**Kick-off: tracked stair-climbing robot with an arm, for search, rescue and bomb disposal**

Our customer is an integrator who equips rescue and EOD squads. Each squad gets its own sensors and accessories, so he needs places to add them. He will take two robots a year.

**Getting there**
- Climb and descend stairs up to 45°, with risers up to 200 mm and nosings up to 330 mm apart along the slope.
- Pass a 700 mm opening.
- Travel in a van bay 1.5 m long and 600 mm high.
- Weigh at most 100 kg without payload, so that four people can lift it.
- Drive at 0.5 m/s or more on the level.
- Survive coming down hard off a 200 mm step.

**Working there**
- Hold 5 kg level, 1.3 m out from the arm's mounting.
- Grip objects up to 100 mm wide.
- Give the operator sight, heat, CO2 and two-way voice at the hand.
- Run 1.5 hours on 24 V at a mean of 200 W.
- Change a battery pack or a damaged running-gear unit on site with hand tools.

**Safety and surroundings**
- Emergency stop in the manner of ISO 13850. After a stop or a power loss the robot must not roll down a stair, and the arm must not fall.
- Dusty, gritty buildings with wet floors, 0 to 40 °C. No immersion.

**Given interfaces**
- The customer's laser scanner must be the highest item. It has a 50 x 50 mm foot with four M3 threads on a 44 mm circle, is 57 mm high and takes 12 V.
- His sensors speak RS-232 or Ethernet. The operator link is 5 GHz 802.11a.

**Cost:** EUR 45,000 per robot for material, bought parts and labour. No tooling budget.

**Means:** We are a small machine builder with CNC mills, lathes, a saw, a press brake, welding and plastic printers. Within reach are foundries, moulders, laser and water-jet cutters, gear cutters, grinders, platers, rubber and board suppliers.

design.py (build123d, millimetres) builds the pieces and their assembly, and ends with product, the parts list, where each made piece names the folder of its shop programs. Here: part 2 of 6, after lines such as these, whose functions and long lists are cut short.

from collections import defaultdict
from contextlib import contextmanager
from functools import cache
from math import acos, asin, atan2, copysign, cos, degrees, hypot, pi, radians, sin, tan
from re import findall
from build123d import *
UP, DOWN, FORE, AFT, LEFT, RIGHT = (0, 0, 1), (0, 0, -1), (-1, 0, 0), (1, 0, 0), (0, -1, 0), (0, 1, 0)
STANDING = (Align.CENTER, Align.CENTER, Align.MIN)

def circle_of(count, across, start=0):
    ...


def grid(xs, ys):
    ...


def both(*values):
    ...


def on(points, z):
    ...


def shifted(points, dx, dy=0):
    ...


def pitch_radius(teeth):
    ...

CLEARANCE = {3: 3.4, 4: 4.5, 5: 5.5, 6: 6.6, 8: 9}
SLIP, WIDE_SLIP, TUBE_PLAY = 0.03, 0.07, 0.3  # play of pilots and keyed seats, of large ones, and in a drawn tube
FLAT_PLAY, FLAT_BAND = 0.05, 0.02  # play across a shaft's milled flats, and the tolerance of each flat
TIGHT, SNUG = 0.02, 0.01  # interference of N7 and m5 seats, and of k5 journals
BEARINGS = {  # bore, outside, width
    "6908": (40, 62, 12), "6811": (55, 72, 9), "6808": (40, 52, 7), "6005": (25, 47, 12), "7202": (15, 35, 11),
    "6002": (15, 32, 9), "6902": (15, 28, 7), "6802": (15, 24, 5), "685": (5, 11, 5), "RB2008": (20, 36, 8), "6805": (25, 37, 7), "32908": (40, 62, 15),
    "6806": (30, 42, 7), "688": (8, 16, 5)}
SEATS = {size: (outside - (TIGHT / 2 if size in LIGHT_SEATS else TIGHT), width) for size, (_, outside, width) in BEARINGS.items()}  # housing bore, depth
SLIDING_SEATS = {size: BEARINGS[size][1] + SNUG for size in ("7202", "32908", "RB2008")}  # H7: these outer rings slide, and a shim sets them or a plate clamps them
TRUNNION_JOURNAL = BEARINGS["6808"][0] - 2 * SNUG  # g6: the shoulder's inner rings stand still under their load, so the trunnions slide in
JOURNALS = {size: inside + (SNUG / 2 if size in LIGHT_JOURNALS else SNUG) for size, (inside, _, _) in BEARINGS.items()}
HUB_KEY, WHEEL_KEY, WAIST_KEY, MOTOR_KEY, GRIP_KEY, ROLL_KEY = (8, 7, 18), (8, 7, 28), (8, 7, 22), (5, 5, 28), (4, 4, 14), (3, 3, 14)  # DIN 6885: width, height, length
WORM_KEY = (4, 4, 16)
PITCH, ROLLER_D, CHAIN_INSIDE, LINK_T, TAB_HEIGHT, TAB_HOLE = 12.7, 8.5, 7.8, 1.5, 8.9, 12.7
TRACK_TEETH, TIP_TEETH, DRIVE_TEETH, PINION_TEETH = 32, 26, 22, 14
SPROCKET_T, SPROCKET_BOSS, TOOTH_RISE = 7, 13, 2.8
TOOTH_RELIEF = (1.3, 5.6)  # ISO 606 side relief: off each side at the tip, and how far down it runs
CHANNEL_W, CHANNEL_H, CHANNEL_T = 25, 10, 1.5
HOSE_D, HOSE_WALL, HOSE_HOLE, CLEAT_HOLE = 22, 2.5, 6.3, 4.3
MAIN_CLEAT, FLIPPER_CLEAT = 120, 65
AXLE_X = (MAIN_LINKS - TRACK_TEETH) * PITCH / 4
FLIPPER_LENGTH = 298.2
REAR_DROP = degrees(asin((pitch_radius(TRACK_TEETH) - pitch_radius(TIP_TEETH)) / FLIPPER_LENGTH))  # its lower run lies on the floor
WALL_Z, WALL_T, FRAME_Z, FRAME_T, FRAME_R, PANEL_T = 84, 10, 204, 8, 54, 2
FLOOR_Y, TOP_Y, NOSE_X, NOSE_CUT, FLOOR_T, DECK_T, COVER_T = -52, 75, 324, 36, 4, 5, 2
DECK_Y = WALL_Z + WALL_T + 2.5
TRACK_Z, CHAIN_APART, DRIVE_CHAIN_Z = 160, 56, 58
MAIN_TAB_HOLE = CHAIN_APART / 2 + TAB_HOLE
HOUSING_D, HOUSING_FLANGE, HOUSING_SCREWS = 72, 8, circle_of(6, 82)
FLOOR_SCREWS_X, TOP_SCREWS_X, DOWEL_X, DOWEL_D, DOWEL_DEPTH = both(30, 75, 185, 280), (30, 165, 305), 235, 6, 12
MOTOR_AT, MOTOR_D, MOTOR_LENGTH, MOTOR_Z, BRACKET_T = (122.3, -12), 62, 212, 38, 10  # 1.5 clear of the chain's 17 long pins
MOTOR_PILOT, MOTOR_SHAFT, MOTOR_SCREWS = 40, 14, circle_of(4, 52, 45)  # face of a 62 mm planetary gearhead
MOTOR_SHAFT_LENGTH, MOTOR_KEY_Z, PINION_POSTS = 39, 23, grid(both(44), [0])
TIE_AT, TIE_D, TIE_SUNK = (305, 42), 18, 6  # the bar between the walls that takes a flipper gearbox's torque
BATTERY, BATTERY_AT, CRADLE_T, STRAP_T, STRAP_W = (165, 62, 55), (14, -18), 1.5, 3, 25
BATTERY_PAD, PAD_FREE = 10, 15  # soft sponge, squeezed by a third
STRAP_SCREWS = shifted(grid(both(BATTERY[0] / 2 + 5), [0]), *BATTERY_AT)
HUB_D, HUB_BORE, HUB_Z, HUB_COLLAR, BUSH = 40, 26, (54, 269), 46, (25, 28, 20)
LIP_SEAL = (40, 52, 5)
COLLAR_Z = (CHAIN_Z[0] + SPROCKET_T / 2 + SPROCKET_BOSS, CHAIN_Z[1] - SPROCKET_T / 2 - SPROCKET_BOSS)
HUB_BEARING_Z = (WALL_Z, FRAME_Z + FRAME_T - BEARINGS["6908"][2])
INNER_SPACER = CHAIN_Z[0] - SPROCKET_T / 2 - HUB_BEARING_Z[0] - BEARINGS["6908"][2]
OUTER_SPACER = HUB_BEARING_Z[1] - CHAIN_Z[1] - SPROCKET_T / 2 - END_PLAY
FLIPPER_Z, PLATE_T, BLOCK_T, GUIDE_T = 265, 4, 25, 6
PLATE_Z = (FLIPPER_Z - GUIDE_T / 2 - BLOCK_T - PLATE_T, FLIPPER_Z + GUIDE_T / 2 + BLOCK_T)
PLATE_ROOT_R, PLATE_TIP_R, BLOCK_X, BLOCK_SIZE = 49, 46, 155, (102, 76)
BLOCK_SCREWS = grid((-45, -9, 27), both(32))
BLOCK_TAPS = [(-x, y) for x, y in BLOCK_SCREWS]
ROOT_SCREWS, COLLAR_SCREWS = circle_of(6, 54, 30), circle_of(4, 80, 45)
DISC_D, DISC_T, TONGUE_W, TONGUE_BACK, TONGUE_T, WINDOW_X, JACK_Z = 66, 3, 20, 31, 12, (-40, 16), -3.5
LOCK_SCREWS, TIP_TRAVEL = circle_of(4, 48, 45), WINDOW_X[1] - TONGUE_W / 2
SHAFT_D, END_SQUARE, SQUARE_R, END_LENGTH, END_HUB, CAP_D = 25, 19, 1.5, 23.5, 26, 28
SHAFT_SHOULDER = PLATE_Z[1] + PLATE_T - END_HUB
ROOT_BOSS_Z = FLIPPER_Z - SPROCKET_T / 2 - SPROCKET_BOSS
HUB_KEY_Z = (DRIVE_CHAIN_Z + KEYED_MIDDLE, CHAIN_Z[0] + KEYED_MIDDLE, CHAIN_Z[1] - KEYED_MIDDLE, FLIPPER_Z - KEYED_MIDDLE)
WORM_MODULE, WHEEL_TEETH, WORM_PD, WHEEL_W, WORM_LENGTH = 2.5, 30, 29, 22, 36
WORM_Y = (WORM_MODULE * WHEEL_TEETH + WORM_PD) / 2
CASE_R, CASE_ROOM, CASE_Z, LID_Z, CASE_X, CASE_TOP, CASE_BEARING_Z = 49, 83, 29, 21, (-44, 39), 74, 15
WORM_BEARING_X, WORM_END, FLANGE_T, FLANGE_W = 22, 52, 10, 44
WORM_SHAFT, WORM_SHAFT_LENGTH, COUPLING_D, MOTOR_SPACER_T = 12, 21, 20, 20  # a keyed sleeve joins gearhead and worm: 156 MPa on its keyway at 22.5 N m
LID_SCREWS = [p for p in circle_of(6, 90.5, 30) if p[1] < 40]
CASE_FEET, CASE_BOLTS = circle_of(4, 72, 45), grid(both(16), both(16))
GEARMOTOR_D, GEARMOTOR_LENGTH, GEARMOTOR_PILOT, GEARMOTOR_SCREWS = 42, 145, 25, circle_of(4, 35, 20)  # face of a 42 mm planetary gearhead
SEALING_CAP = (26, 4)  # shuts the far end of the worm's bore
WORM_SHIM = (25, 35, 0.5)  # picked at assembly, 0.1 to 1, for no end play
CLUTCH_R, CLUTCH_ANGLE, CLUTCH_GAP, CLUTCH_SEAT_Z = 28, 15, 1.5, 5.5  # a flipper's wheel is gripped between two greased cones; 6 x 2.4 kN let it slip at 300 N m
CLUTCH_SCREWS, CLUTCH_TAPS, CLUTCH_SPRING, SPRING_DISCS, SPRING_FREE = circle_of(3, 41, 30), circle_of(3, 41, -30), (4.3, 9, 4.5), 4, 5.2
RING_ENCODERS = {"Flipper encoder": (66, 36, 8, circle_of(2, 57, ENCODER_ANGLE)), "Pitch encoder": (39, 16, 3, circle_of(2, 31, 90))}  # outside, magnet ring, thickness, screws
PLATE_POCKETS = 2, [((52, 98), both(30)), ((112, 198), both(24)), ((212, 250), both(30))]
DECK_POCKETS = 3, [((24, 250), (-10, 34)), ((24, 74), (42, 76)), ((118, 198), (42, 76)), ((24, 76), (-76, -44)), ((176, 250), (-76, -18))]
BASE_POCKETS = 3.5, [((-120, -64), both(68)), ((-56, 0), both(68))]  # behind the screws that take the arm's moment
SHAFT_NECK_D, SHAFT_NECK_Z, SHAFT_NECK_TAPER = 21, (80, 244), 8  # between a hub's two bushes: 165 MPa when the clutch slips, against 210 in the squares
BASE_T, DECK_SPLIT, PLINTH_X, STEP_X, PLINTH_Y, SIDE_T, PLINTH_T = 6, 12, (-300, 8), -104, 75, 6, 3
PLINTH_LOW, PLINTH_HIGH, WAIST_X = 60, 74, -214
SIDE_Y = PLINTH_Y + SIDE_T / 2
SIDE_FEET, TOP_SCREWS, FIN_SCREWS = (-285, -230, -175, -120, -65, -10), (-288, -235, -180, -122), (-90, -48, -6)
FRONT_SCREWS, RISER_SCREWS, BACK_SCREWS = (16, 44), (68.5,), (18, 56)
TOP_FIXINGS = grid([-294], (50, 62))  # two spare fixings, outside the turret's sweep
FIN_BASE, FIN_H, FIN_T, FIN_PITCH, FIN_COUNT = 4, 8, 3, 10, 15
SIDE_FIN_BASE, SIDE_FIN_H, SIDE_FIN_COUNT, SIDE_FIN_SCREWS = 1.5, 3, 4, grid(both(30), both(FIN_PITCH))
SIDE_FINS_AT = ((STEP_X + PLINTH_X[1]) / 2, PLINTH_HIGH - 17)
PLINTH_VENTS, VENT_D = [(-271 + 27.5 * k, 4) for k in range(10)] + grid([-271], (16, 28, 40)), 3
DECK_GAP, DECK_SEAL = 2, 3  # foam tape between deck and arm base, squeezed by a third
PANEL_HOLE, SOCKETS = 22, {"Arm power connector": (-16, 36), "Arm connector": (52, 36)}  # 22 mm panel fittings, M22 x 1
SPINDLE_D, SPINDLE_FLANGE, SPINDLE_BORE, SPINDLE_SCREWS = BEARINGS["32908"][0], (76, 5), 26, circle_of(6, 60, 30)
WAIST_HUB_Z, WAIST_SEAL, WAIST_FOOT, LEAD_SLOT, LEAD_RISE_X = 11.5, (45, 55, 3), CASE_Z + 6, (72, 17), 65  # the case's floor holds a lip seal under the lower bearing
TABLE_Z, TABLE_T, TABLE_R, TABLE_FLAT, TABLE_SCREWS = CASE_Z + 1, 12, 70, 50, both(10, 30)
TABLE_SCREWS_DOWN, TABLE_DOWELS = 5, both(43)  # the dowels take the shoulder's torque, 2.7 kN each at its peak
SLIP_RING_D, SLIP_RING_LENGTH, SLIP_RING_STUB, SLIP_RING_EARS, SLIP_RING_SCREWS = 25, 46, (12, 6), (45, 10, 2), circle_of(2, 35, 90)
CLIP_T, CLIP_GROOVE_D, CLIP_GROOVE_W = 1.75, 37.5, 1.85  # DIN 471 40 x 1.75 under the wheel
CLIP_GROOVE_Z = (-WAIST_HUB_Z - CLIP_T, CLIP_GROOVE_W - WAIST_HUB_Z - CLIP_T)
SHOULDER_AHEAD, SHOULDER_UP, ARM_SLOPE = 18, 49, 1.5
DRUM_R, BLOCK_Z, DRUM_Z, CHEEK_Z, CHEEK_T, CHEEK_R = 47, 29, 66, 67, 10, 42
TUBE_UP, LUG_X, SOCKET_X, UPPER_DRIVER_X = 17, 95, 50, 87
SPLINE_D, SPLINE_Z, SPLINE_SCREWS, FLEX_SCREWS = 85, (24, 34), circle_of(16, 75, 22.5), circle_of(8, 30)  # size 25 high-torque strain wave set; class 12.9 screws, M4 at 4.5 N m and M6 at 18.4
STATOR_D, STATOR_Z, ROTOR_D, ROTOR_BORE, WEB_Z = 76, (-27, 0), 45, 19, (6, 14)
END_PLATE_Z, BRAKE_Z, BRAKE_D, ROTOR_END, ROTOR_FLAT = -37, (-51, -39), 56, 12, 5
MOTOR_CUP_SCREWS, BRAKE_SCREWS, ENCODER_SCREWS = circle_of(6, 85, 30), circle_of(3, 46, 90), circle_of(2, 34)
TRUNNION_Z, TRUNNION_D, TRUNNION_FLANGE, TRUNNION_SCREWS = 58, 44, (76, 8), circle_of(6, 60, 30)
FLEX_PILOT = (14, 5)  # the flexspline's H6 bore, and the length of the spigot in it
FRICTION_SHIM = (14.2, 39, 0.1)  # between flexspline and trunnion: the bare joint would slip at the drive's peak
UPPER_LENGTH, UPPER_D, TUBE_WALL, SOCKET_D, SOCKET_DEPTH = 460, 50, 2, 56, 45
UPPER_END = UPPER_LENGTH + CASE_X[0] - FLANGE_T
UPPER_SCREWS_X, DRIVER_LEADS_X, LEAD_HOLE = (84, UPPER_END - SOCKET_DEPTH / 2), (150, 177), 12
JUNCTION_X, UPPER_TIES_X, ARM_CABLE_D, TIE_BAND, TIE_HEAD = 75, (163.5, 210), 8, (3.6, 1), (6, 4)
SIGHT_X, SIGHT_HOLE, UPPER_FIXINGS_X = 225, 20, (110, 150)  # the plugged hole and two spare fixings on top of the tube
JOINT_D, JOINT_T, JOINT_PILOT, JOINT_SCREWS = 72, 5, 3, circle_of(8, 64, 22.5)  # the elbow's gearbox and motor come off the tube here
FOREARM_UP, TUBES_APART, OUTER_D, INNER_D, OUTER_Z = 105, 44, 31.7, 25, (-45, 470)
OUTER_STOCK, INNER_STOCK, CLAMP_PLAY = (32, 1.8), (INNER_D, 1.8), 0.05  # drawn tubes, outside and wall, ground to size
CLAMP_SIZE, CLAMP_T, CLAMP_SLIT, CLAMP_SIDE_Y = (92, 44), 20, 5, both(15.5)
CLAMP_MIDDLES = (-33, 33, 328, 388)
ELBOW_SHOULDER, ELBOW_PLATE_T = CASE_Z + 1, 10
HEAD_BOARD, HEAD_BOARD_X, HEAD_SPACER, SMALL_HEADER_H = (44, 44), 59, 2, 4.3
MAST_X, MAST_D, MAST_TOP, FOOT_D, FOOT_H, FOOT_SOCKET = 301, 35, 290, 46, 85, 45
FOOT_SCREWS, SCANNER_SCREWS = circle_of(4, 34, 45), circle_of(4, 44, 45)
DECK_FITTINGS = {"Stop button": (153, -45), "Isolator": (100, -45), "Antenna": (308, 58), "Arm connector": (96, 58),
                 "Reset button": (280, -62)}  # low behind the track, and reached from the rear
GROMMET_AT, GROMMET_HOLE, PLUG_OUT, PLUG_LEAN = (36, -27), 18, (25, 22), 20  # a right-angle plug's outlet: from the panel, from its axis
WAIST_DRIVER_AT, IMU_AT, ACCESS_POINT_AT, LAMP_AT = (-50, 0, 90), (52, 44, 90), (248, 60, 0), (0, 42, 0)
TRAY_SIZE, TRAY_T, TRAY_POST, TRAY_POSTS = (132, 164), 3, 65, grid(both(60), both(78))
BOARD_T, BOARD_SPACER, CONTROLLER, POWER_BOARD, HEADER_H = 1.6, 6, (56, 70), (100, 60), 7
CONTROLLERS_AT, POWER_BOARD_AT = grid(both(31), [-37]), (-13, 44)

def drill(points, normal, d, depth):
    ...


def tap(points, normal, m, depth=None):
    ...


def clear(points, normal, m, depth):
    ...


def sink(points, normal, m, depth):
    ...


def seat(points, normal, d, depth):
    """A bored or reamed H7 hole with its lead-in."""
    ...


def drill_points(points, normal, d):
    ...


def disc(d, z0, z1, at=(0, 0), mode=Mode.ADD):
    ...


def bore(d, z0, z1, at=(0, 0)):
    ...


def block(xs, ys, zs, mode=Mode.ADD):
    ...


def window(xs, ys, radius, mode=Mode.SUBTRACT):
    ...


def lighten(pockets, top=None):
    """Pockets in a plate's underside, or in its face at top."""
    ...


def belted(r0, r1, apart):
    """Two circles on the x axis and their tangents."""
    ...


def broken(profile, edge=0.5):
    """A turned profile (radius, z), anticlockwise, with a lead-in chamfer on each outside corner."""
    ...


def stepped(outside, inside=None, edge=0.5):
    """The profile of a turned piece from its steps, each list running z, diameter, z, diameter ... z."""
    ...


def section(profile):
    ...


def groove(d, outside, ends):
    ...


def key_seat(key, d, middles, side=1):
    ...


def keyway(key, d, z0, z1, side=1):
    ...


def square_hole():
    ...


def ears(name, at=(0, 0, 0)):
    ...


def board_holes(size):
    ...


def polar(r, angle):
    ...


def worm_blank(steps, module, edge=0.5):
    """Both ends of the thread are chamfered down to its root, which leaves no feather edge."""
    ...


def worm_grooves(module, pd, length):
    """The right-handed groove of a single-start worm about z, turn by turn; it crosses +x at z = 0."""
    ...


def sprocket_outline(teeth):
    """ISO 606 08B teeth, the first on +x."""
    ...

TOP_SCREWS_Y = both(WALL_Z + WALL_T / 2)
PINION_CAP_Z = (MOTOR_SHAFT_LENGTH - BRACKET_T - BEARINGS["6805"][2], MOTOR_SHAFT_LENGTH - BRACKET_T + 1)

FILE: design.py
def make_pinion_cap():
    """Carries the pinion's outer end; its bearing centres it before its screws are tightened"""
    with BuildPart() as cap:
        with BuildSketch(Plane.XY.offset(PINION_CAP_Z[0])):
            for turn in (0, 180):
                add(Rot(0, 0, turn) * belted(23, 7, PINION_POSTS[1][0]))
        extrude(amount=PINION_CAP_Z[1] - PINION_CAP_Z[0])
        for at in PINION_POSTS:
            disc(13, 0, PINION_CAP_Z[0], at)
        seat([(0, 0, PINION_CAP_Z[1])], UP, SEATS["6805"][0], PINION_CAP_Z[1] - PINION_CAP_Z[0])
        clear(on(PINION_POSTS, 0), DOWN, 6, PINION_CAP_Z[1])
    return cap.part


ARM_REACH, ARM_ANGLE = hypot(TIE_AT[0] - AXLE_X, TIE_AT[1]), degrees(atan2(TIE_AT[1], TIE_AT[0] - AXLE_X))
ARM_W, ARM_SCREWS = 34, circle_of(4, 2 * hypot(*CASE_FEET[0]), 45 - ARM_ANGLE)


def make_torque_arm():
    """The gearbox rides on its shaft, and this slotted arm only keeps it from turning"""
    with BuildPart() as arm:
        with BuildSketch() as outline:
            Circle(44)
            with Locations((ARM_REACH / 2, 0)):
                SlotCenterToCenter(ARM_REACH, ARM_W)
            fillet([v for v in outline.vertices() if 0 < v.X < 44], 12)
            Circle(24, mode=Mode.SUBTRACT)
            with Locations((ARM_REACH, 0)):
                SlotCenterToCenter(2, TIE_D + 0.3, mode=Mode.SUBTRACT)
        extrude(amount=BRACKET_T)
        sink(on(ARM_SCREWS, 0), DOWN, 5, BRACKET_T)
        tap(on(RING_ENCODERS["Flipper encoder"][3], 0), DOWN, 3, BRACKET_T)
        tap([(ARM_REACH, ARM_W / 2, BRACKET_T / 2)], RIGHT, 5, (ARM_W - TIE_D) / 2 + 1)
    return arm.part


def make_tie_bar():
    with BuildPart() as bar:
        disc(TIE_D, *both(WALL_Z + TIE_SUNK - 0.25))
    return bar.part


CRADLE_W, CRADLE_H, CRADLE_R, CRADLE_LENGTH = BATTERY[1] + 0.4, 24, 1.5, BATTERY[0] + 26
STRAP_HOLES = shifted(STRAP_SCREWS, -BATTERY_AT[0], -BATTERY_AT[1])


def make_battery_strap():
    with BuildPart() as strap:
        with BuildSketch():
            RectangleRounded(CRADLE_LENGTH, STRAP_W, 5)
        extrude(amount=STRAP_T)
        clear(on(STRAP_HOLES, STRAP_T), UP, 4, STRAP_T)
    return strap.part


def make_battery_tray():
    with BuildPart() as tray:
        with BuildSketch(Plane.YZ):
            window(both(CRADLE_W / 2 + CRADLE_T), (0, 2 * CRADLE_H), CRADLE_R + CRADLE_T, Mode.ADD)
            window(both(CRADLE_W / 2), (CRADLE_T, 2 * CRADLE_H), CRADLE_R)
            Rectangle(2 * CRADLE_W, 2 * CRADLE_H, mode=Mode.INTERSECT)
        extrude(amount=CRADLE_LENGTH / 2, both=True)
        clear(on(STRAP_HOLES, CRADLE_T), UP, 4, CRADLE_T)
    return tray.part


def make_battery_pad():
    with BuildPart() as pad:
        with BuildSketch():
            RectangleRounded(BATTERY[0] - 15, BATTERY[1] - 6, 5)
        extrude(amount=PAD_FREE)
    return pad.part


BOARD_SCREWS = [shifted(board_holes(CONTROLLER), *at) for at in CONTROLLERS_AT] + [shifted(board_holes(POWER_BOARD), *POWER_BOARD_AT)]


def make_board_tray():
    with BuildPart() as tray:
        with BuildSketch():
            RectangleRounded(*TRAY_SIZE, 3)
            window(both(54), (-1, 13), 6)
        extrude(amount=TRAY_T)
        clear(on(TRAY_POSTS, TRAY_T), UP, 4, TRAY_T)
        tap(on(sum(BOARD_SCREWS, ears("Inertial unit", IMU_AT)), TRAY_T), UP, 3, TRAY_T)
    return tray.part


def bare_board(size):
    with BuildPart() as board:
        with BuildSketch():
            Rectangle(*size)
        extrude(amount=BOARD_T)
        drill(on(board_holes(size), BOARD_T), UP, 3.2, BOARD_T)
    return board.part


def make_controller_board():
    return bare_board(CONTROLLER)


def make_head_board():
    return bare_board(HEAD_BOARD)


def make_power_board():
    return bare_board(POWER_BOARD)


DECK_SCREWS = grid(TOP_SCREWS_X, TOP_SCREWS_Y)


def make_deck():
    with BuildPart() as deck:
        with BuildSketch():
            window((DECK_SPLIT + DECK_GAP, NOSE_X + COVER_T), both(DECK_Y), 2, Mode.ADD)
        extrude(amount=DECK_T)
        lighten(DECK_POCKETS)
        clear(on(DECK_SCREWS, DECK_T), UP, 6, DECK_T)
        drill(on(DECK_FITTINGS.values(), DECK_T), UP, PANEL_HOLE + 0.3, DECK_T)
        drill(on([GROMMET_AT, (MAST_X, 0)], DECK_T), UP, GROMMET_HOLE, DECK_T)
        sink(on(shifted(FOOT_SCREWS, MAST_X), 0), DOWN, 4, DECK_T)
        tap(on(ears("Access point", ACCESS_POINT_AT), 0), DOWN, 3, DECK_T)
    return deck.part


# ---- Track drive
BEARING_HOUSING = stepped([-HOUSING_FLANGE, 96, 0, HOUSING_D - SLIP, 12], [-HOUSING_FLANGE, LIP_SEAL[1], 0, SEATS["6908"][0], 12])
HOLLOW_HUB = stepped(
    [HUB_Z[0], HUB_D - SLIP, HUB_BEARING_Z[0], JOURNALS["6908"], HUB_BEARING_Z[0] + 12, HUB_D - SLIP, COLLAR_Z[0], HUB_COLLAR, COLLAR_Z[1], HUB_D - SLIP, HUB_BEARING_Z[1], JOURNALS["6908"], HUB_BEARING_Z[1] + 12, HUB_D - SLIP, HUB_Z[1]],
    [HUB_Z[0], BUSH[1], HUB_Z[0] + BUSH[2], HUB_BORE, HUB_Z[1] - BUSH[2], BUSH[1], HUB_Z[1]])
INNER_HUB_SPACER = stepped([0, HUB_COLLAR, INNER_SPACER], [0, HUB_D + 0.2, INNER_SPACER])
OUTER_HUB_SPACER = stepped([0, HUB_COLLAR, OUTER_SPACER], [0, HUB_D + 0.2, OUTER_SPACER])
SPROCKET_Z = (-SPROCKET_T / 2 - SPROCKET_BOSS, SPROCKET_T / 2)
SPROCKET_BORE = HUB_D + WIDE_SLIP - SLIP  # passes over the hub's journals
SET_SCREW_Z, PINION_SET_Z, SPROCKET_BOSS_D, PINION_BOSS_D = -10, -7.5, BEARINGS["6811"][0], 28
PINION_Z = DRIVE_CHAIN_Z - MOTOR_Z - MOTOR_SHAFT_LENGTH


def make_bearing_housing():
    with BuildPart() as housing:
        revolve(section(BEARING_HOUSING), Axis.Z)
        sink(on(HOUSING_SCREWS, -HOUSING_FLANGE), DOWN, 4, HOUSING_FLANGE)
    return housing.part


def make_hollow_hub():
    with BuildPart() as hub:
        revolve(section(HOLLOW_HUB), Axis.Z)
        key_seat(HUB_KEY, HUB_D, HUB_KEY_Z)
    return hub.part


def make_inner_hub_spacer():
    with BuildPart() as spacer:
        revolve(section(INNER_HUB_SPACER), Axis.Z)
    return spacer.part


def make_outer_hub_spacer():
    with BuildPart() as spacer:
        revolve(section(OUTER_HUB_SPACER), Axis.Z)
    return spacer.part


def lightening_slots(count, radius, width, sweep_angle):
    with BuildSketch() as slots:
        for k in range(count):
            SlotArc(CenterArc((0, 0), radius, 360 * k / count - sweep_angle / 2, sweep_angle, mode=Mode.PRIVATE), width)
    return slots.sketch


def sprocket_blank(teeth, boss, inside, end=SPROCKET_Z[0]):
    tip, (aside, down), edge = round(pitch_radius(teeth) + TOOTH_RISE, 1), TOOTH_RELIEF, 0.3
    profile = stepped([end, *boss, -SPROCKET_T / 2, 2 * tip, SPROCKET_Z[1]], [end, *inside, SPROCKET_Z[1]], edge)
    return [(r, copysign(SPROCKET_T / 2 - aside, z)) if r == tip else (tip - down, z) if r > tip - 2 * edge else (r, z) for r, z in profile]


TIP_SEAT_D, TIP_SEAT_W = SEATS["6002"]
TRACK_BLANK = sprocket_blank(TRACK_TEETH, [SPROCKET_BOSS_D + TIGHT, SPROCKET_Z[0] + BEARINGS["6811"][2], SPROCKET_BOSS_D + 4], [SPROCKET_BORE])
TIP_BLANK = sprocket_blank(TIP_TEETH, [42], [TIP_SEAT_D, SPROCKET_Z[0] + TIP_SEAT_W + 0.3, 27, SPROCKET_Z[1] - TIP_SEAT_W, TIP_SEAT_D])
TIP_RING = (15, 21, SPROCKET_T + SPROCKET_BOSS - 2 * TIP_SEAT_W)  # between the inner rings, so the axle screw's pull passes by the balls
DRIVE_BLANK = sprocket_blank(DRIVE_TEETH, [SPROCKET_BOSS_D], [SPROCKET_BORE])
PINION_BLANK = sprocket_blank(PINION_TEETH, [JOURNALS["6805"], PINION_Z + BEARINGS["6805"][2], PINION_BOSS_D], [MOTOR_SHAFT], PINION_Z)
TRACK_SLOTS, TIP_SLOTS = (6, 44, 16, 26), (6, 34, 13, 24)  # count, radius, width, sweep


def toothed(blank, teeth):
    revolve(section(blank), Axis.Z)
    extrude(sprocket_outline(teeth), amount=2 * SPROCKET_BOSS, both=True, mode=Mode.INTERSECT)


def make_track_sprocket():
    with BuildPart() as sprocket:
        toothed(TRACK_BLANK, TRACK_TEETH)
        extrude(lightening_slots(*TRACK_SLOTS), amount=SPROCKET_T, both=True, mode=Mode.SUBTRACT)
        keyway(HUB_KEY, HUB_D, *SPROCKET_Z)
    return sprocket.part


def make_tip_sprocket():
    with BuildPart() as sprocket:
        toothed(TIP_BLANK, TIP_TEETH)
        extrude(lightening_slots(*TIP_SLOTS), amount=SPROCKET_T, both=True, mode=Mode.SUBTRACT)
    return sprocket.part


def chain_wheel(blank, teeth, boss, shaft, key, screw_z):
    with BuildPart() as wheel:
        toothed(blank, teeth)
        keyway(key, shaft, *both(2 * SPROCKET_BOSS))
        tap([(0, -boss / 2, screw_z)], LEFT, 5, (boss - shaft) / 2 + 1)
    return wheel.part


def make_drive_sprocket():
    return chain_wheel(DRIVE_BLANK, DRIVE_TEETH, SPROCKET_BOSS_D, HUB_D, HUB_KEY, SET_SCREW_Z)


def make_drive_pinion():
    return chain_wheel(PINION_BLANK, PINION_TEETH, PINION_BOSS_D, MOTOR_SHAFT, MOTOR_KEY, PINION_SET_Z)


def channel(length, holes):
    with BuildPart() as cleat:
        block(both(CHANNEL_W / 2), (0, CHANNEL_H), both(length / 2))
        block(both(CHANNEL_W / 2 - CHANNEL_T), (CHANNEL_T, CHANNEL_H), both(length / 2), Mode.SUBTRACT)
        drill([(0, 0, z) for z in both(holes)], LEFT, CLEAT_HOLE, CHANNEL_T)
    return cleat.part


def hose(length, holes):
    with BuildPart() as cleat:
        disc(HOSE_D, *both(length / 2))
        bore(HOSE_D - 2 * HOSE_WALL, *both(length / 2))
        drill([(0, -HOSE_D / 2, z) for z in both(holes)], LEFT, HOSE_HOLE, HOSE_D / 2)
    return cleat.part


def make_main_channel():
    return channel(MAIN_CLEAT, MAIN_TAB_HOLE)


def make_flipper_channel():
    return channel(FLIPPER_CLEAT, TAB_HOLE)


def make_main_cleat():
    return hose(MAIN_CLEAT, MAIN_TAB_HOLE)


def make_flipper_cleat():
    return hose(FLIPPER_CLEAT, TAB_HOLE)


# ---- Flippers
def flipper_plate_outline():
    with BuildSketch() as outline:
        add(belted(PLATE_ROOT_R, PLATE_TIP_R, FLIPPER_LENGTH))
        window([FLIPPER_LENGTH + x for x in WINDOW_X], both(TONGUE_W / 2 + 0.15), 1)
    return outline.sketch


ROOT_PILOT, COLLAR_PILOT = 30, 70


def make_outer_flipper_plate():
    with BuildPart() as plate:
        extrude(flipper_plate_outline(), amount=PLATE_T)
        lighten(PLATE_POCKETS)
        seat([(0, 0, 0)], DOWN, ROOT_PILOT, PLATE_T)
        sink(on(ROOT_SCREWS, PLATE_T), UP, 5, PLATE_T)
        sink(on(shifted(BLOCK_SCREWS, BLOCK_X), PLATE_T), UP, 4, PLATE_T)
    return plate.part


def make_inner_flipper_plate():
    with BuildPart() as plate:
        extrude(flipper_plate_outline(), amount=PLATE_T)
        lighten(PLATE_POCKETS, PLATE_T)
        seat([(0, 0, PLATE_T)], UP, COLLAR_PILOT, PLATE_T)
        sink(on(COLLAR_SCREWS + shifted(BLOCK_TAPS, BLOCK_X), 0), DOWN, 4, PLATE_T)
        tap(on(shifted(LOCK_SCREWS, FLIPPER_LENGTH), 0), DOWN, 4, PLATE_T)
    return plate.part


def make_spacer_block():
    with BuildPart() as spacer:
        with BuildSketch():
            RectangleRounded(*BLOCK_SIZE, 6)
            window(both(BLOCK_SIZE[0] / 2 - 5), both(BLOCK_SIZE[1] / 2 - 12), 9)
        extrude(amount=BLOCK_T)
        clear(on(BLOCK_SCREWS, BLOCK_T), UP, 4, BLOCK_T)
        tap(on(BLOCK_TAPS, 0), DOWN, 4, 14)
    return spacer.part


def make_flipper_guide():
    roller_line = lambda x: (pitch_radius(TRACK_TEETH) - x * sin(radians(REAR_DROP)) - ROLLER_D / 2 - 0.3) / cos(radians(REAR_DROP))
    ends = (BLOCK_X - 77, BLOCK_X + 77)
    with BuildPart() as guide:
        with BuildSketch() as outline:
            Polygon((ends[0], -roller_line(ends[0])), (ends[1], -roller_line(ends[1])), (ends[1], roller_line(ends[1])), (ends[0], roller_line(ends[0])), align=None)
            fillet(outline.vertices(), 12)
            window([BLOCK_X + x for x in both(62)], both(22), 12)
        extrude(amount=GUIDE_T)
        clear(on(shifted(BLOCK_SCREWS + BLOCK_TAPS, BLOCK_X), GUIDE_T), UP, 4, GUIDE_T)
    return guide.part


COLLAR_SEAT = ROOT_BOSS_Z - PLATE_Z[0] - PLATE_T
ROOT_COLLAR = stepped([-3, COLLAR_PILOT - SLIP, 0, 88, COLLAR_SEAT + 9], [-3, 64, COLLAR_SEAT, SEATS["6811"][0], COLLAR_SEAT + 9])
ROOT_LIP = FLIPPER_Z + SPROCKET_T / 2 + 0.5 - SHAFT_SHOULDER  # the lip keeps the root sprocket in its bearing when a skid turn pushes the chain outward
ROOT_HUB = stepped([ROOT_LIP, HUB_COLLAR, END_HUB - PLATE_T - 8, 68, END_HUB - PLATE_T, ROOT_PILOT - SLIP, END_HUB], [ROOT_LIP, HUB_D + 1, 0, END_SQUARE - 0.2, END_HUB])
END_CAP = stepped([-2, END_SQUARE - 0.2, 0, CAP_D, 3])
AXLE_ENDS = (PLATE_Z[0] + PLATE_T + 0.3, PLATE_Z[1] - 0.3)
TIP_AXLE = stepped([AXLE_ENDS[0], 15 - SLIP, ROOT_BOSS_Z, JOURNALS["6002"], FLIPPER_Z + SPROCKET_T / 2, 20, PLATE_Z[1] + PLATE_T - TONGUE_T, 15 - SLIP, AXLE_ENDS[1]])
TIP_SPACER_T = ROOT_BOSS_Z - PLATE_Z[0] - TONGUE_T
TIP_SPACER = stepped([0, 20, TIP_SPACER_T], [0, 15.2, TIP_SPACER_T], 0.3)


def output_shaft(shoulder):
    tight, end = CASE_BEARING_Z + BEARINGS["6005"][2], shoulder + END_LENGTH
    return stepped([-end, SHAFT_D - 0.06, -tight, JOURNALS["6005"], tight, SHAFT_D - 0.06, end])


CROSS_SHAFT, ELBOW_SHAFT = output_shaft(SHAFT_SHOULDER), output_shaft(ELBOW_SHOULDER)


def keyed_shaft(profile, shoulder):
    with BuildPart() as shaft:
        revolve(section(profile), Axis.Z)
        for s in (-1, 1):
            key_seat(WHEEL_KEY, SHAFT_D, [0], s)
            with BuildSketch(Plane.XY.offset(s * shoulder)):
                Circle(SHAFT_D)
                Rectangle(END_SQUARE - FLAT_PLAY, END_SQUARE - FLAT_PLAY, mode=Mode.SUBTRACT)
            extrude(amount=s * END_LENGTH, mode=Mode.SUBTRACT)
            tap([(0, 0, s * (shoulder + END_LENGTH))], (0, 0, s), 6)
    return shaft.part


NECK_PROFILE = [(SHAFT_D / 2, SHAFT_NECK_Z[0]), (SHAFT_NECK_D / 2, SHAFT_NECK_Z[0] + SHAFT_NECK_TAPER), (SHAFT_NECK_D / 2, SHAFT_NECK_Z[1] - SHAFT_NECK_TAPER), (SHAFT_D / 2, SHAFT_NECK_Z[1])]


def make_cross_shaft():
    with BuildPart() as shaft:
        add(keyed_shaft(CROSS_SHAFT, SHAFT_SHOULDER))
        for s in (-1, 1):
            revolve(section([(r, s * z) for r, z in NECK_PROFILE]), Axis.Z, mode=Mode.SUBTRACT)
    return shaft.part


def make_elbow_shaft():
    return keyed_shaft(ELBOW_SHAFT, ELBOW_SHOULDER)


ELBOW_SPACER = stepped([CASE_Z - 2, 31, ELBOW_SHOULDER - 0.1], [CASE_Z - 2, SHAFT_D + 0.2, ELBOW_SHOULDER - 0.1], 0.3)


def make_elbow_spacer():
    with BuildPart() as spacer:
        revolve(section(ELBOW_SPACER), Axis.Z)
    return spacer.part


def make_root_collar():
    with BuildPart() as collar:
        revolve(section(ROOT_COLLAR), Axis.Z)
        tap(on(COLLAR_SCREWS, 0), DOWN, 4)
    return collar.part


def make_root_hub():
    with BuildPart() as hub:
        revolve(section(ROOT_HUB), Axis.Z)
        square_hole()
        tap(on(ROOT_SCREWS, END_HUB - PLATE_T), UP, 5, 8)
    return hub.part


def make_end_cap():
    with BuildPart() as cap:
        revolve(section(END_CAP), Axis.Z)
        sink([(0, 0, 3)], UP, 6, 5)
    return cap.part


def make_tip_axle():
    with BuildPart() as axle:
        revolve(section(TIP_AXLE), Axis.Z)
        tap([(0, 0, AXLE_ENDS[0])], DOWN, 6)
        tap([(0, 0, AXLE_ENDS[1])], UP, 6)
    return axle.part


def make_tip_spacer():
    with BuildPart() as spacer:
        revolve(section(TIP_SPACER), Axis.Z)
    return spacer.part


def make_tension_block(slots=()):
    with BuildPart() as slider:
        with BuildSketch():
            Circle(DISC_D / 2)
            for at in slots:
                with Locations(at):
                    SlotCenterToCenter(TIP_TRAVEL, CLEARANCE[4], mode=Mode.SUBTRACT)
        extrude(amount=DISC_T)
        with BuildSketch():
            window((-TONGUE_BACK, TONGUE_W / 2), both(TONGUE_W / 2), 4, Mode.ADD)
        extrude(amount=-TONGUE_T)
        seat([(0, 0, -TONGUE_T)], DOWN, 15, TONGUE_T - PLATE_T)
        sink([(0, 0, DISC_T)], UP, 6, DISC_T + PLATE_T)
        tap([(-TONGUE_BACK, 0, JACK_Z)], FORE, 5)
    return slider.part


def make_inner_tension_block():
    """Four screws in its slots lock it to the plate once the track is tight."""
    return make_tension_block(shifted(LOCK_SCREWS, -TIP_TRAVEL / 2))


# ---- Worm gearbox
CASE_FLOOR, WAIST_FLOOR, WAIST_BOSS = -20, -19, 65  # the floors lie below the long bolts, which cross the wheel's room
CASE_LID = stepped([CASE_BEARING_Z, 56, LID_Z - 1.5, CASE_ROOM - WIDE_SLIP, LID_Z, 2 * CASE_R, CASE_Z], [CASE_BEARING_Z, SEATS["6005"][0], CASE_Z - 2, 40, CASE_Z])
WORM_SEAT_END = WORM_BEARING_X + BEARINGS["7202"][2]
WORM = worm_blank([-WORM_END, WORM_SHAFT - TIGHT, -WORM_SEAT_END, JOURNALS["7202"], -WORM_BEARING_X, 21, -WORM_LENGTH / 2, WORM_PD + 2 * WORM_MODULE, WORM_LENGTH / 2, 21, WORM_BEARING_X, JOURNALS["7202"], WORM_SEAT_END], WORM_MODULE)
WAIST_SEAT_Z = WAIST_HUB_Z + BEARINGS["32908"][2]
WAIST_LID = stepped([WAIST_HUB_Z, 66, LID_Z - 1.5, CASE_ROOM - WIDE_SLIP, LID_Z, 2 * CASE_R, CASE_Z], [WAIST_HUB_Z, SEATS["32908"][0], WAIST_SEAT_Z, WAIST_SEAL[1], CASE_Z])
THRUST_LENGTH = -CASE_X[0] - WORM_SEAT_END - WORM_SHIM[2]
THRUST_RING = stepped([-4, GEARMOTOR_PILOT - SLIP, 0, SEATS["7202"][0] - SLIP, THRUST_LENGTH], [-4, COUPLING_D + 1, THRUST_LENGTH - 2, 27, THRUST_LENGTH])
GEARHEAD_Z = -FLANGE_T - MOTOR_SPACER_T
MOTOR_SPACER = stepped([GEARHEAD_Z, GEARMOTOR_D + 1, -FLANGE_T, GEARMOTOR_PILOT - SLIP, 3 - FLANGE_T], [GEARHEAD_Z, GEARMOTOR_PILOT, GEARHEAD_Z + 3, COUPLING_D + 1, 3 - FLANGE_T])

COUPLING_Z, COUPLING_SET_Z = (2.5, -WORM_SEAT_END - CASE_X[0] - GEARHEAD_Z - 0.5), WORM_SHAFT_LENGTH - WORM_KEY[2] / 2  # from the gearhead's face
WORM_COUPLING = stepped([COUPLING_Z[0], COUPLING_D, COUPLING_Z[1]], [COUPLING_Z[0], WORM_SHAFT, COUPLING_Z[1]])
WORM_KEY_Z, CONE_Z = WORM_KEY[2] / 2 - WORM_END, (CLUTCH_GAP / 2, CASE_BEARING_Z - 0.5)
JOINT_Z, SOCKET_Z = -FLANGE_T - JOINT_PILOT, (-FLANGE_T - SOCKET_DEPTH, -FLANGE_T - 0.3)
ELBOW_FLANGE = stepped([JOINT_Z, JOINT_D, -FLANGE_T / 2, SOCKET_D, 0], [JOINT_Z, SOCKET_D, -FLANGE_T, GEARMOTOR_PILOT, 0])
ELBOW_SOCKET = stepped([SOCKET_Z[0], SOCKET_D, JOINT_Z - JOINT_T, JOINT_D, JOINT_Z, SOCKET_D - WIDE_SLIP, SOCKET_Z[1]], [SOCKET_Z[0], UPPER_D + TUBE_PLAY, SOCKET_Z[1]])


def worm_case(floor, foot=CASE_Z):
    """Packed with polyglycol worm gear grease."""
    with BuildSketch(Plane.XY.offset(-foot)) as outline:
        Circle(CASE_R)
        Polygon((CASE_X[0], 0), (CASE_X[1], 0), (CASE_X[1], CASE_TOP), (CASE_X[0], CASE_TOP), align=None)
        fillet([v for v in outline.vertices() if 10 < v.Y < CASE_R], 9)
    extrude(outline.sketch, amount=foot + LID_Z)
    bore(CASE_ROOM, floor, LID_Z)
    seat([(CASE_X[0], WORM_Y, 0)], FORE, SLIDING_SEATS["7202"], WORM_SEAT_END - CASE_X[0])
    seat([(CASE_X[1], WORM_Y, 0)], AFT, SEALING_CAP[0], CASE_X[1] - WORM_SEAT_END)  # for the tube that backs the far inner ring under the press, for grease, and for a drift
    clear([(CASE_X[1], WORM_Y + y, z) for y, z in CASE_BOLTS], AFT, 5, CASE_X[1] - CASE_X[0])
    tap(on(LID_SCREWS, LID_Z), UP, 4)
    tap(on(CASE_FEET, -foot), DOWN, 5, min(foot + floor, 11.5))


def make_gear_case():
    with BuildPart() as case:
        worm_case(CASE_FLOOR)
        disc(56, CASE_FLOOR, -CASE_BEARING_Z)
        bore(40, -CASE_Z, 0)
        seat([(0, 0, -CASE_BEARING_Z)], UP, *SEATS["6005"])
    return case.part


def make_waist_case():
    with BuildPart() as case:
        worm_case(WAIST_FLOOR, WAIST_FOOT)
        disc(WAIST_BOSS, WAIST_FLOOR, CLIP_GROOVE_Z[0])
        bore(SPINDLE_D + 4, -WAIST_FOOT, 0)
        seat([(0, 0, CLIP_GROOVE_Z[0])], UP, SLIDING_SEATS["32908"], CASE_Z + CLIP_GROOVE_Z[0])
        seat([(0, 0, -CASE_Z)], UP, *LIP_SEAL[1:])
    return case.part


def make_waist_lid():
    return make_case_lid(WAIST_LID)


def make_case_lid(profile=CASE_LID):
    with BuildPart() as lid:
        revolve(section(profile), Axis.Z)
        sink(on(LID_SCREWS, CASE_Z), UP, 4, CASE_Z - LID_Z)
    return lid.part


def make_worm():
    with BuildPart() as worm:
        revolve(section(WORM), Axis.Z)
        for groove in worm_grooves(WORM_MODULE, WORM_PD, WORM_LENGTH):
            add(groove, mode=Mode.SUBTRACT)
        key_seat(WORM_KEY, WORM_SHAFT, [WORM_KEY_Z])
    return worm.part


def make_worm_coupling():
    with BuildPart() as sleeve:
        revolve(section(WORM_COUPLING), Axis.Z)
        keyway(WORM_KEY, WORM_SHAFT, *COUPLING_Z)
        tap([(-COUPLING_D / 2, 0, COUPLING_SET_Z)], FORE, 4, (COUPLING_D - WORM_SHAFT) / 2 + 1)
    return sleeve.part


def make_motor_spacer():
    with BuildPart() as spacer:
        revolve(section(MOTOR_SPACER), Axis.Z)
        clear(on(GEARMOTOR_SCREWS, GEARHEAD_Z), DOWN, 4, MOTOR_SPACER_T)
    return spacer.part


def clutch_radius(z):
    return CLUTCH_R - (WHEEL_W / 2 - z) * tan(radians(CLUTCH_ANGLE))


CONE_BORE, CONE_NOSE = (SHAFT_D + WIDE_SLIP - SLIP) / 2, SHAFT_D / 2 + 3
CLUTCH_CONE = broken([(clutch_radius(CONE_Z[0]), CONE_Z[0]), (CLUTCH_R, WHEEL_W / 2), (CLUTCH_R, CONE_Z[1]), (CONE_NOSE, CONE_Z[1]), (CONE_NOSE, CASE_BEARING_Z),
                      (CONE_BORE, CASE_BEARING_Z), (CONE_BORE, CONE_Z[0])], 0.3)


def make_clutch_cone():
    """Two of these face each other in a flipper's wheel, and each draws the other in with three sprung screws."""
    with BuildPart() as cone:
        revolve(section(CLUTCH_CONE), Axis.Z)
        for s in (-1, 1):
            keyway(WHEEL_KEY, SHAFT_D, 0, CASE_BEARING_Z, s)
        drill(on(CLUTCH_SCREWS, CONE_Z[1]), UP, CLUTCH_SPRING[1] + 0.5, CONE_Z[1] - CLUTCH_SEAT_Z)
        clear(on(CLUTCH_SCREWS, CONE_Z[1]), UP, 4, CONE_Z[1] - CONE_Z[0])
        tap(on(CLUTCH_TAPS, CONE_Z[0]), DOWN, 4, CONE_Z[1] - CONE_Z[0])
    return cone.part


def make_thrust_ring():
    with BuildPart() as ring:
        revolve(section(THRUST_RING), Axis.Z)
    return ring.part


def make_motor_flange():
    with BuildPart() as flange:
        with BuildSketch():
            RectangleRounded(FLANGE_W, FLANGE_W, 3)
        extrude(amount=-FLANGE_T)
        seat([(0, 0, 0)], UP, GEARMOTOR_PILOT, FLANGE_T)
        sink(on(GEARMOTOR_SCREWS, 0), UP, 4, FLANGE_T)
        tap(on(CASE_BOLTS, 0), UP, 5, FLANGE_T)
    return flange.part


def make_elbow_flange():
    with BuildPart() as flange:
        revolve(section(ELBOW_FLANGE), Axis.Z)
        sink(on(GEARMOTOR_SCREWS, 0), UP, 4, FLANGE_T)
        tap(on(CASE_BOLTS, 0), UP, 5, FLANGE_T)
        tap(on(JOINT_SCREWS, JOINT_Z), DOWN, 4, FLANGE_T / 2 + JOINT_PILOT)
    return flange.part


def make_elbow_socket():
    with BuildPart() as socket:
        revolve(section(ELBOW_SOCKET), Axis.Z)
        clear(on(JOINT_SCREWS, JOINT_Z), UP, 4, JOINT_T)
        for s in (-1, 1):
            tap([(0, s * SOCKET_D / 2, -FLANGE_T - SOCKET_DEPTH / 2)], (0, s, 0), 3, 4)
    return socket.part


# ---- Plinth and turret
BASE_SCREWS = grid([-x for x in TOP_SCREWS_X], TOP_SCREWS_Y)
BASE_DOWELS = grid([-DOWEL_X], TOP_SCREWS_Y)
PLINTH_W = 2 * (PLINTH_Y + SIDE_T)


def make_arm_base():
    with BuildPart() as base:
        with BuildSketch():
            window((-NOSE_X - COVER_T, DECK_SPLIT), both(DECK_Y), 2, Mode.ADD)
            window((WAIST_X, WAIST_X + LEAD_SLOT[0]), both(LEAD_SLOT[1] / 2), 4)  # the slip ring's leads pass under the gear case
            with Locations((WAIST_X, 0)):
                Circle(SLIP_RING_D / 2 + 0.3, mode=Mode.SUBTRACT)
        extrude(amount=BASE_T)
        lighten(BASE_POCKETS)
        with BuildSketch(), Locations((WAIST_X, 0)):
            SlotOverall(SLIP_RING_EARS[0] + 1, SLIP_RING_EARS[1] + 1, rotation=90)
        extrude(amount=SLIP_RING_EARS[2], mode=Mode.SUBTRACT)
        tap(on(shifted(SLIP_RING_SCREWS, WAIST_X), SLIP_RING_EARS[2]), DOWN, 3, BASE_T - SLIP_RING_EARS[2])
        clear(on(BASE_SCREWS, BASE_T), UP, 6, BASE_T)
        seat(on(BASE_DOWELS, 0), DOWN, DOWEL_D + 0.1, BASE_T)
        sink(on(shifted(CASE_FEET, WAIST_X), 0), DOWN, 5, BASE_T)
        sink(on(grid(SIDE_FEET, both(SIDE_Y)), 0), DOWN, 3, BASE_T)
    return base.part


def make_plinth_side():
    front, back = PLINTH_X
    with BuildPart() as side:
        with BuildSketch():
            Polygon((front, 0), (back, 0), (back, PLINTH_HIGH), (STEP_X, PLINTH_HIGH), (STEP_X, PLINTH_LOW), (front, PLINTH_LOW), align=None)
        extrude(amount=SIDE_T)
        tap(on(grid(SIDE_FEET, [0]), SIDE_T / 2), LEFT, 3)
        tap(on(grid(TOP_SCREWS, [PLINTH_LOW]) + grid(FIN_SCREWS, [PLINTH_HIGH]), SIDE_T / 2), RIGHT, 3)
        tap(on(grid([front], FRONT_SCREWS) + grid([STEP_X], RISER_SCREWS), SIDE_T / 2), FORE, 3)
        tap(on(grid([back], BACK_SCREWS), SIDE_T / 2), AFT, 3)
        tap(on(shifted(SIDE_FIN_SCREWS, *SIDE_FINS_AT), SIDE_T), UP, 3, SIDE_T)
        drill(on(PLINTH_VENTS, SIDE_T), UP, VENT_D, SIDE_T)
    return side.part


PLINTH_COVER_W = PLINTH_W + 4


def make_plinth_top():
    with BuildPart() as top:
        with BuildSketch():
            window((PLINTH_X[0] - PLINTH_T, STEP_X - 0.5), both(PLINTH_COVER_W / 2), 2, Mode.ADD)
        extrude(amount=PLINTH_T)
        bore(2 * CASE_R + 2, 0, PLINTH_T, (WAIST_X, 0))
        sink(on(grid(TOP_SCREWS, both(SIDE_Y)), PLINTH_T), UP, 3, PLINTH_T)  # the turret's cheeks sweep over these
        tap(on(TOP_FIXINGS, PLINTH_T), UP, 3, PLINTH_T)
    return top.part


def make_plinth_front():
    with BuildPart() as front:
        with BuildSketch():
            window(both(PLINTH_COVER_W / 2), (0.5, PLINTH_LOW - 0.5), 1, Mode.ADD)
            window(both(62), (9, 26), 4)
        extrude(amount=PLINTH_T)
        clear(on(grid(both(SIDE_Y), FRONT_SCREWS), PLINTH_T), UP, 3, PLINTH_T)
        tap(on(ears("Front lamp", LAMP_AT), PLINTH_T), UP, 3, PLINTH_T)
        bore(8, 0, PLINTH_T, LAMP_AT[:2])
    return front.part


def make_plinth_riser():
    with BuildPart() as riser:
        with BuildSketch():
            window(both(PLINTH_COVER_W / 2), (PLINTH_LOW + PLINTH_T + 0.5, PLINTH_HIGH - 0.5), 1, Mode.ADD)
        extrude(amount=PLINTH_T)
        clear(on(grid(both(SIDE_Y), RISER_SCREWS), PLINTH_T), UP, 3, PLINTH_T)
    return riser.part


def make_plinth_back():
    with BuildPart() as back:
        with BuildSketch():
            window(both(PLINTH_COVER_W / 2), (0.5, PLINTH_HIGH - 0.5), 1, Mode.ADD)
        extrude(amount=PLINTH_T)
        clear(on(grid(both(SIDE_Y), BACK_SCREWS), PLINTH_T), UP, 3, PLINTH_T)
        drill(on(SOCKETS.values(), PLINTH_T), UP, PANEL_HOLE + 0.3, PLINTH_T)
    return back.part


FIN_X = (STEP_X - PLINTH_T, PLINTH_X[1] + PLINTH_T)


def make_finned_cover():
    with BuildPart() as cover:
        block(FIN_X, both(PLINTH_COVER_W / 2), (0, FIN_BASE))
        with Locations((sum(FIN_X) / 2, 0, FIN_BASE)), GridLocations(0, FIN_PITCH, 1, FIN_COUNT):
            Box(FIN_X[1] - FIN_X[0], FIN_T, FIN_H, align=STANDING)
        clear(on(grid(FIN_SCREWS, both(SIDE_Y)), FIN_BASE), UP, 3, FIN_BASE)
        tap(on(ears("Waist driver", WAIST_DRIVER_AT), 0), DOWN, 3, FIN_BASE)
    return cover.part


def side_fin_outline():
    high = SIDE_FIN_BASE + SIDE_FIN_H
    edges = [(k - (SIDE_FIN_COUNT - 1) / 2) * FIN_PITCH - FIN_T / 2 for k in range(SIDE_FIN_COUNT)]
    crest = [p for x in edges for p in ((x, SIDE_FIN_BASE), (x, high), (x + FIN_T, high), (x + FIN_T, SIDE_FIN_BASE))]
    return [(edges[0], 0), (-edges[0], 0), *crest[-2:0:-1]]


def make_side_fins():
    with BuildPart() as fins:
        with BuildSketch():
            Polygon(*side_fin_outline(), align=None)
        extrude(amount=(PLINTH_X[1] - STEP_X) / 2, both=True)
        clear([(x, 0, z) for z, x in SIDE_FIN_SCREWS], LEFT, 3, SIDE_FIN_BASE)
    return fins.part


SPINDLE_Z = (0.5 - WAIST_FOOT, TABLE_Z + SPINDLE_FLANGE[1])
WAIST_SPINDLE = stepped([SPINDLE_Z[0], SPINDLE_D - SLIP, 1 - CASE_Z, JOURNALS["32908"], CLIP_GROOVE_Z[0], SPINDLE_D - SLIP, WAIST_HUB_Z, JOURNALS["32908"], WAIST_SEAT_Z,
                         WAIST_SEAL[0], TABLE_Z, SPINDLE_FLANGE[0] - SLIP, SPINDLE_Z[1]], [SPINDLE_Z[0], SPINDLE_BORE, SPINDLE_Z[1]])
CHEEK_SCREWS = grid([SHOULDER_AHEAD + x for x in TABLE_SCREWS], [-SHOULDER_UP - TABLE_SCREWS_DOWN])
CHEEK_DOWELS = grid([SHOULDER_AHEAD + x for x in TABLE_DOWELS], [-SHOULDER_UP - TABLE_T / 2])


def make_waist_spindle():
    with BuildPart() as spindle:
        revolve(section(WAIST_SPINDLE), Axis.Z)
        groove(CLIP_GROOVE_D, SPINDLE_D, CLIP_GROOVE_Z)
        for s in (-1, 1):
            key_seat(WAIST_KEY, SPINDLE_D, [0], s)
        tap(on(SPINDLE_SCREWS, SPINDLE_Z[1]), UP, 5, SPINDLE_FLANGE[1])
    return spindle.part


def make_turntable():
    with BuildPart() as table:
        with BuildSketch() as outline:
            Circle(TABLE_R)
            Rectangle(2 * TABLE_FLAT, 2 * CHEEK_Z)
            Rectangle(3 * TABLE_R, 2 * CHEEK_Z, mode=Mode.INTERSECT)
            fillet([v for v in outline.vertices() if abs(abs(v.X) - TABLE_FLAT) < 0.1 and abs(v.Y) < CHEEK_Z - 1], 9)
            window((-6, 40), both(6), 5.9)  # cable way under the drum
        extrude(amount=TABLE_T)
        seat([(0, 0, 0)], DOWN, *SPINDLE_FLANGE)
        sink(on(SPINDLE_SCREWS, TABLE_T), UP, 5, TABLE_T)
        for s in (-1, 1):
            tap([(x, s * CHEEK_Z, TABLE_T - TABLE_SCREWS_DOWN) for x in TABLE_SCREWS], (0, s, 0), 6)
            seat([(x, s * CHEEK_Z, TABLE_T / 2) for x in TABLE_DOWELS], (0, s, 0), DOWEL_D - TIGHT, DOWEL_DEPTH)
            drill_points([(x, s * (CHEEK_Z - DOWEL_DEPTH), TABLE_T / 2) for x in TABLE_DOWELS], (0, s, 0), DOWEL_D - TIGHT)
    return table.part


def make_turret_cheek():
    foot, front, back = -SHOULDER_UP - TABLE_T - 0.5, SHOULDER_AHEAD - TABLE_FLAT, SHOULDER_AHEAD + TABLE_FLAT
    nose, shoulder = polar(CHEEK_R, radians(190)), polar(CHEEK_R, radians(63))
    with BuildPart() as cheek:
        with BuildSketch():
            with BuildLine():
                Polyline(nose, (front, foot), (back, foot), (back, 12), shoulder)
                ThreePointArc(shoulder, (-CHEEK_R, 0), nose)
            make_face()
            window((42, 59), (-38, -8), 6)
        extrude(amount=CHEEK_T)
        seat([(0, 0, CHEEK_T)], UP, TRUNNION_D, CHEEK_T)
        tap(on(TRUNNION_SCREWS, CHEEK_T), UP, 5, CHEEK_T)
        clear(on(CHEEK_SCREWS, CHEEK_T), UP, 6, CHEEK_T)
        seat(on(CHEEK_DOWELS, CHEEK_T), UP, DOWEL_D - TIGHT, CHEEK_T)
    return cheek.part


# ---- Shoulder drum and upper arm
DRUM_SEAT, DRUM_LIP = DRUM_Z - BEARINGS["6808"][2], 2.5
GEAR_CUP = stepped([BLOCK_Z + 0.2, 2 * DRUM_R, DRUM_Z], [BLOCK_Z + 0.2, SPLINE_D, SPLINE_Z[1], 66, DRUM_SEAT - DRUM_LIP, 47, DRUM_SEAT, SEATS["6808"][0], DRUM_Z])
BRAKE_CUP = stepped([-DRUM_Z, 2 * DRUM_R, END_PLATE_Z], [-DRUM_Z, SEATS["6808"][0], -DRUM_SEAT, 47, DRUM_LIP - DRUM_SEAT, STATOR_D, END_PLATE_Z])
ROTOR_BEARING_Z = (-34.5, WEB_Z[0])
PLATE_FACE = ROTOR_BEARING_Z[0] + BEARINGS["6902"][2]
MOTOR_END_PLATE = stepped([BRAKE_Z[1], STATOR_D - SLIP, END_PLATE_Z, 2 * DRUM_R, -BLOCK_Z, STATOR_D - SLIP, PLATE_FACE], [BRAKE_Z[1], 23, ROTOR_BEARING_Z[0], SEATS["6902"][0], PLATE_FACE])
ROTOR_ENDS, FLAT_STARTS = (BRAKE_Z[0], SPLINE_Z[1]), (BRAKE_Z[1], WEB_Z[1] + 2)
ROTOR_SHAFT = stepped([ROTOR_ENDS[0], ROTOR_END - SLIP, ROTOR_BEARING_Z[0], JOURNALS["6902"], PLATE_FACE, ROTOR_BORE - SLIP, WEB_Z[0], JOURNALS["6902"], WEB_Z[1], ROTOR_END - SLIP, ROTOR_ENDS[1]])
TRUNNION_FACE = CHEEK_Z + CHEEK_T + TRUNNION_FLANGE[1]
TRUNNION_RECESS, RECESS_D = TRUNNION_FACE - 4, 42
TRUNNION_STEPS = [TRUNNION_Z, TRUNNION_JOURNAL, DRUM_Z, TRUNNION_D - SLIP, CHEEK_Z + CHEEK_T, TRUNNION_FLANGE[0], TRUNNION_FACE]
TRUNNION, IDLER_TRUNNION = stepped([TRUNNION_Z - FLEX_PILOT[1], FLEX_PILOT[0] - SNUG, TRUNNION_Z + FRICTION_SHIM[2], *TRUNNION_STEPS[1:]]), stepped(TRUNNION_STEPS)  # solid: with the sealed bearings they shut the drum
GEAR_CUP_SEAT, BRAKE_CUP_SEAT, MOTOR_LEAD_Z, BRAKE_LEAD_Z = 56, -58, 3.4, -47


def make_shoulder_block():
    with BuildPart() as drum:
        with BuildSketch(Plane.XY.offset(-BLOCK_Z)) as outline:
            Circle(DRUM_R)
            Polygon((0, TUBE_UP - BLOCK_Z), (LUG_X, TUBE_UP - BLOCK_Z), (LUG_X, DRUM_R), (0, DRUM_R), align=None)
            fillet([v for v in outline.vertices() if v.Y < 0 and v.X < LUG_X - 1], 9)
        extrude(amount=2 * BLOCK_Z)
        bore(66, WEB_Z[1], BLOCK_Z)
        bore(23, *WEB_Z)
        bore(70, -BLOCK_Z, WEB_Z[0])
        seat([(0, 0, BLOCK_Z)], UP, SPLINE_D, BLOCK_Z - SPLINE_Z[0])
        seat([(0, 0, -BLOCK_Z)], DOWN, STATOR_D, BLOCK_Z + STATOR_Z[1])
        seat([(0, 0, WEB_Z[0])], DOWN, *SEATS["6902"])
        seat([(LUG_X, TUBE_UP, 0)], AFT, UPPER_D + TUBE_PLAY, LUG_X - SOCKET_X)
        drill([(SOCKET_X, TUBE_UP, MOTOR_LEAD_Z)], AFT, 5, 25)  # the motor's leads
        tap(on(ears("Upper arm driver", (UPPER_DRIVER_X, TUBE_UP, 90)), -BLOCK_Z), DOWN, 3)
        tap([(x, TUBE_UP - BLOCK_Z, z) for x, z in ears("Shoulder junction", (JUNCTION_X, 0, 90))], LEFT, 3)
        tap(on(SPLINE_SCREWS, SPLINE_Z[0]), UP, 4)
        tap(on(MOTOR_CUP_SCREWS, -BLOCK_Z), DOWN, 3)
        for s in (-1, 1):
            tap([(UPPER_SCREWS_X[0], TUBE_UP, s * BLOCK_Z)], (0, 0, s), 4, 5)
    return drum.part


def make_gear_cup():
    with BuildPart() as cup:
        revolve(section(GEAR_CUP), Axis.Z)
        clear(on(SPLINE_SCREWS, DRUM_Z), UP, 4, DRUM_Z - SPLINE_Z[1])
        drill(on(SPLINE_SCREWS, DRUM_Z), UP, 7.6, DRUM_Z - GEAR_CUP_SEAT)
    return cup.part


def make_brake_cup():
    with BuildPart() as cup:
        revolve(section(BRAKE_CUP), Axis.Z)
        clear(on(MOTOR_CUP_SCREWS, -DRUM_Z), DOWN, 3, DRUM_Z + END_PLATE_Z)
        drill(on(MOTOR_CUP_SCREWS, -DRUM_Z), DOWN, 6.2, DRUM_Z + BRAKE_CUP_SEAT)
        drill([(DRUM_R, 0, BRAKE_LEAD_Z)], AFT, 6.5, 12)  # the leads of brake and encoder
    return cup.part


def make_motor_end_plate():
    with BuildPart() as plate:
        revolve(section(MOTOR_END_PLATE), Axis.Z)
        clear(on(MOTOR_CUP_SCREWS, END_PLATE_Z), DOWN, 3, -BLOCK_Z - END_PLATE_Z)
        tap(on(BRAKE_SCREWS, BRAKE_Z[1]), DOWN, 3, PLATE_FACE - BRAKE_Z[1])
    return plate.part


def make_rotor_shaft():
    with BuildPart() as shaft:
        revolve(section(ROTOR_SHAFT), Axis.Z)
        for end, start in zip(ROTOR_ENDS, FLAT_STARTS):
            block((ROTOR_FLAT, ROTOR_END), both(ROTOR_END), (end, start), Mode.SUBTRACT)
    return shaft.part


def flanged_pin(profile):
    revolve(section(profile), Axis.Z)
    bore(RECESS_D, TRUNNION_RECESS, TRUNNION_FACE)
    sink(on(TRUNNION_SCREWS, TRUNNION_FACE), UP, 5, TRUNNION_FLANGE[1])


def make_trunnion():
    with BuildPart() as trunnion:
        flanged_pin(TRUNNION)
        clear(on(FLEX_SCREWS, TRUNNION_RECESS), UP, 6, TRUNNION_RECESS - TRUNNION_Z)
    return trunnion.part


def make_idler_trunnion():
    with BuildPart() as trunnion:
        flanged_pin(IDLER_TRUNNION)
    return trunnion.part


def tube(d, z0, z1, inside=None):
    disc(d, z0, z1)
    bore(inside or d - 2 * TUBE_WALL, z0, z1)


def make_upper_tube():
    r = UPPER_D / 2
    with BuildPart() as upper:
        tube(UPPER_D, SOCKET_X, UPPER_END - 0.5)
        for s in (-1, 1):
            for z, m in zip(UPPER_SCREWS_X, (4, 3)):
                clear([(s * r, 0, z)], (s, 0, 0), m, 4)  # the screws' tips pin the bonded ends
        drill([(0, r, SIGHT_X)], RIGHT, SIGHT_HOLE, 6)
        tap([(0, r, z) for z in UPPER_FIXINGS_X], RIGHT, 3, TUBE_WALL + 1)
        drill([(r, 0, x) for x in DRIVER_LEADS_X], AFT, LEAD_HOLE, 6)
    return upper.part


# ---- Elbow and forearm
ELBOW_SCREWS = grid(CLAMP_MIDDLES[:2], [FOREARM_UP + y for y in CLAMP_SIDE_Y])
OUTER_BORE, INNER_BORE = (d - 2 * wall for d, wall in (OUTER_STOCK, INNER_STOCK))
PISTON_D = OUTER_BORE - 2 * TUBE_PLAY
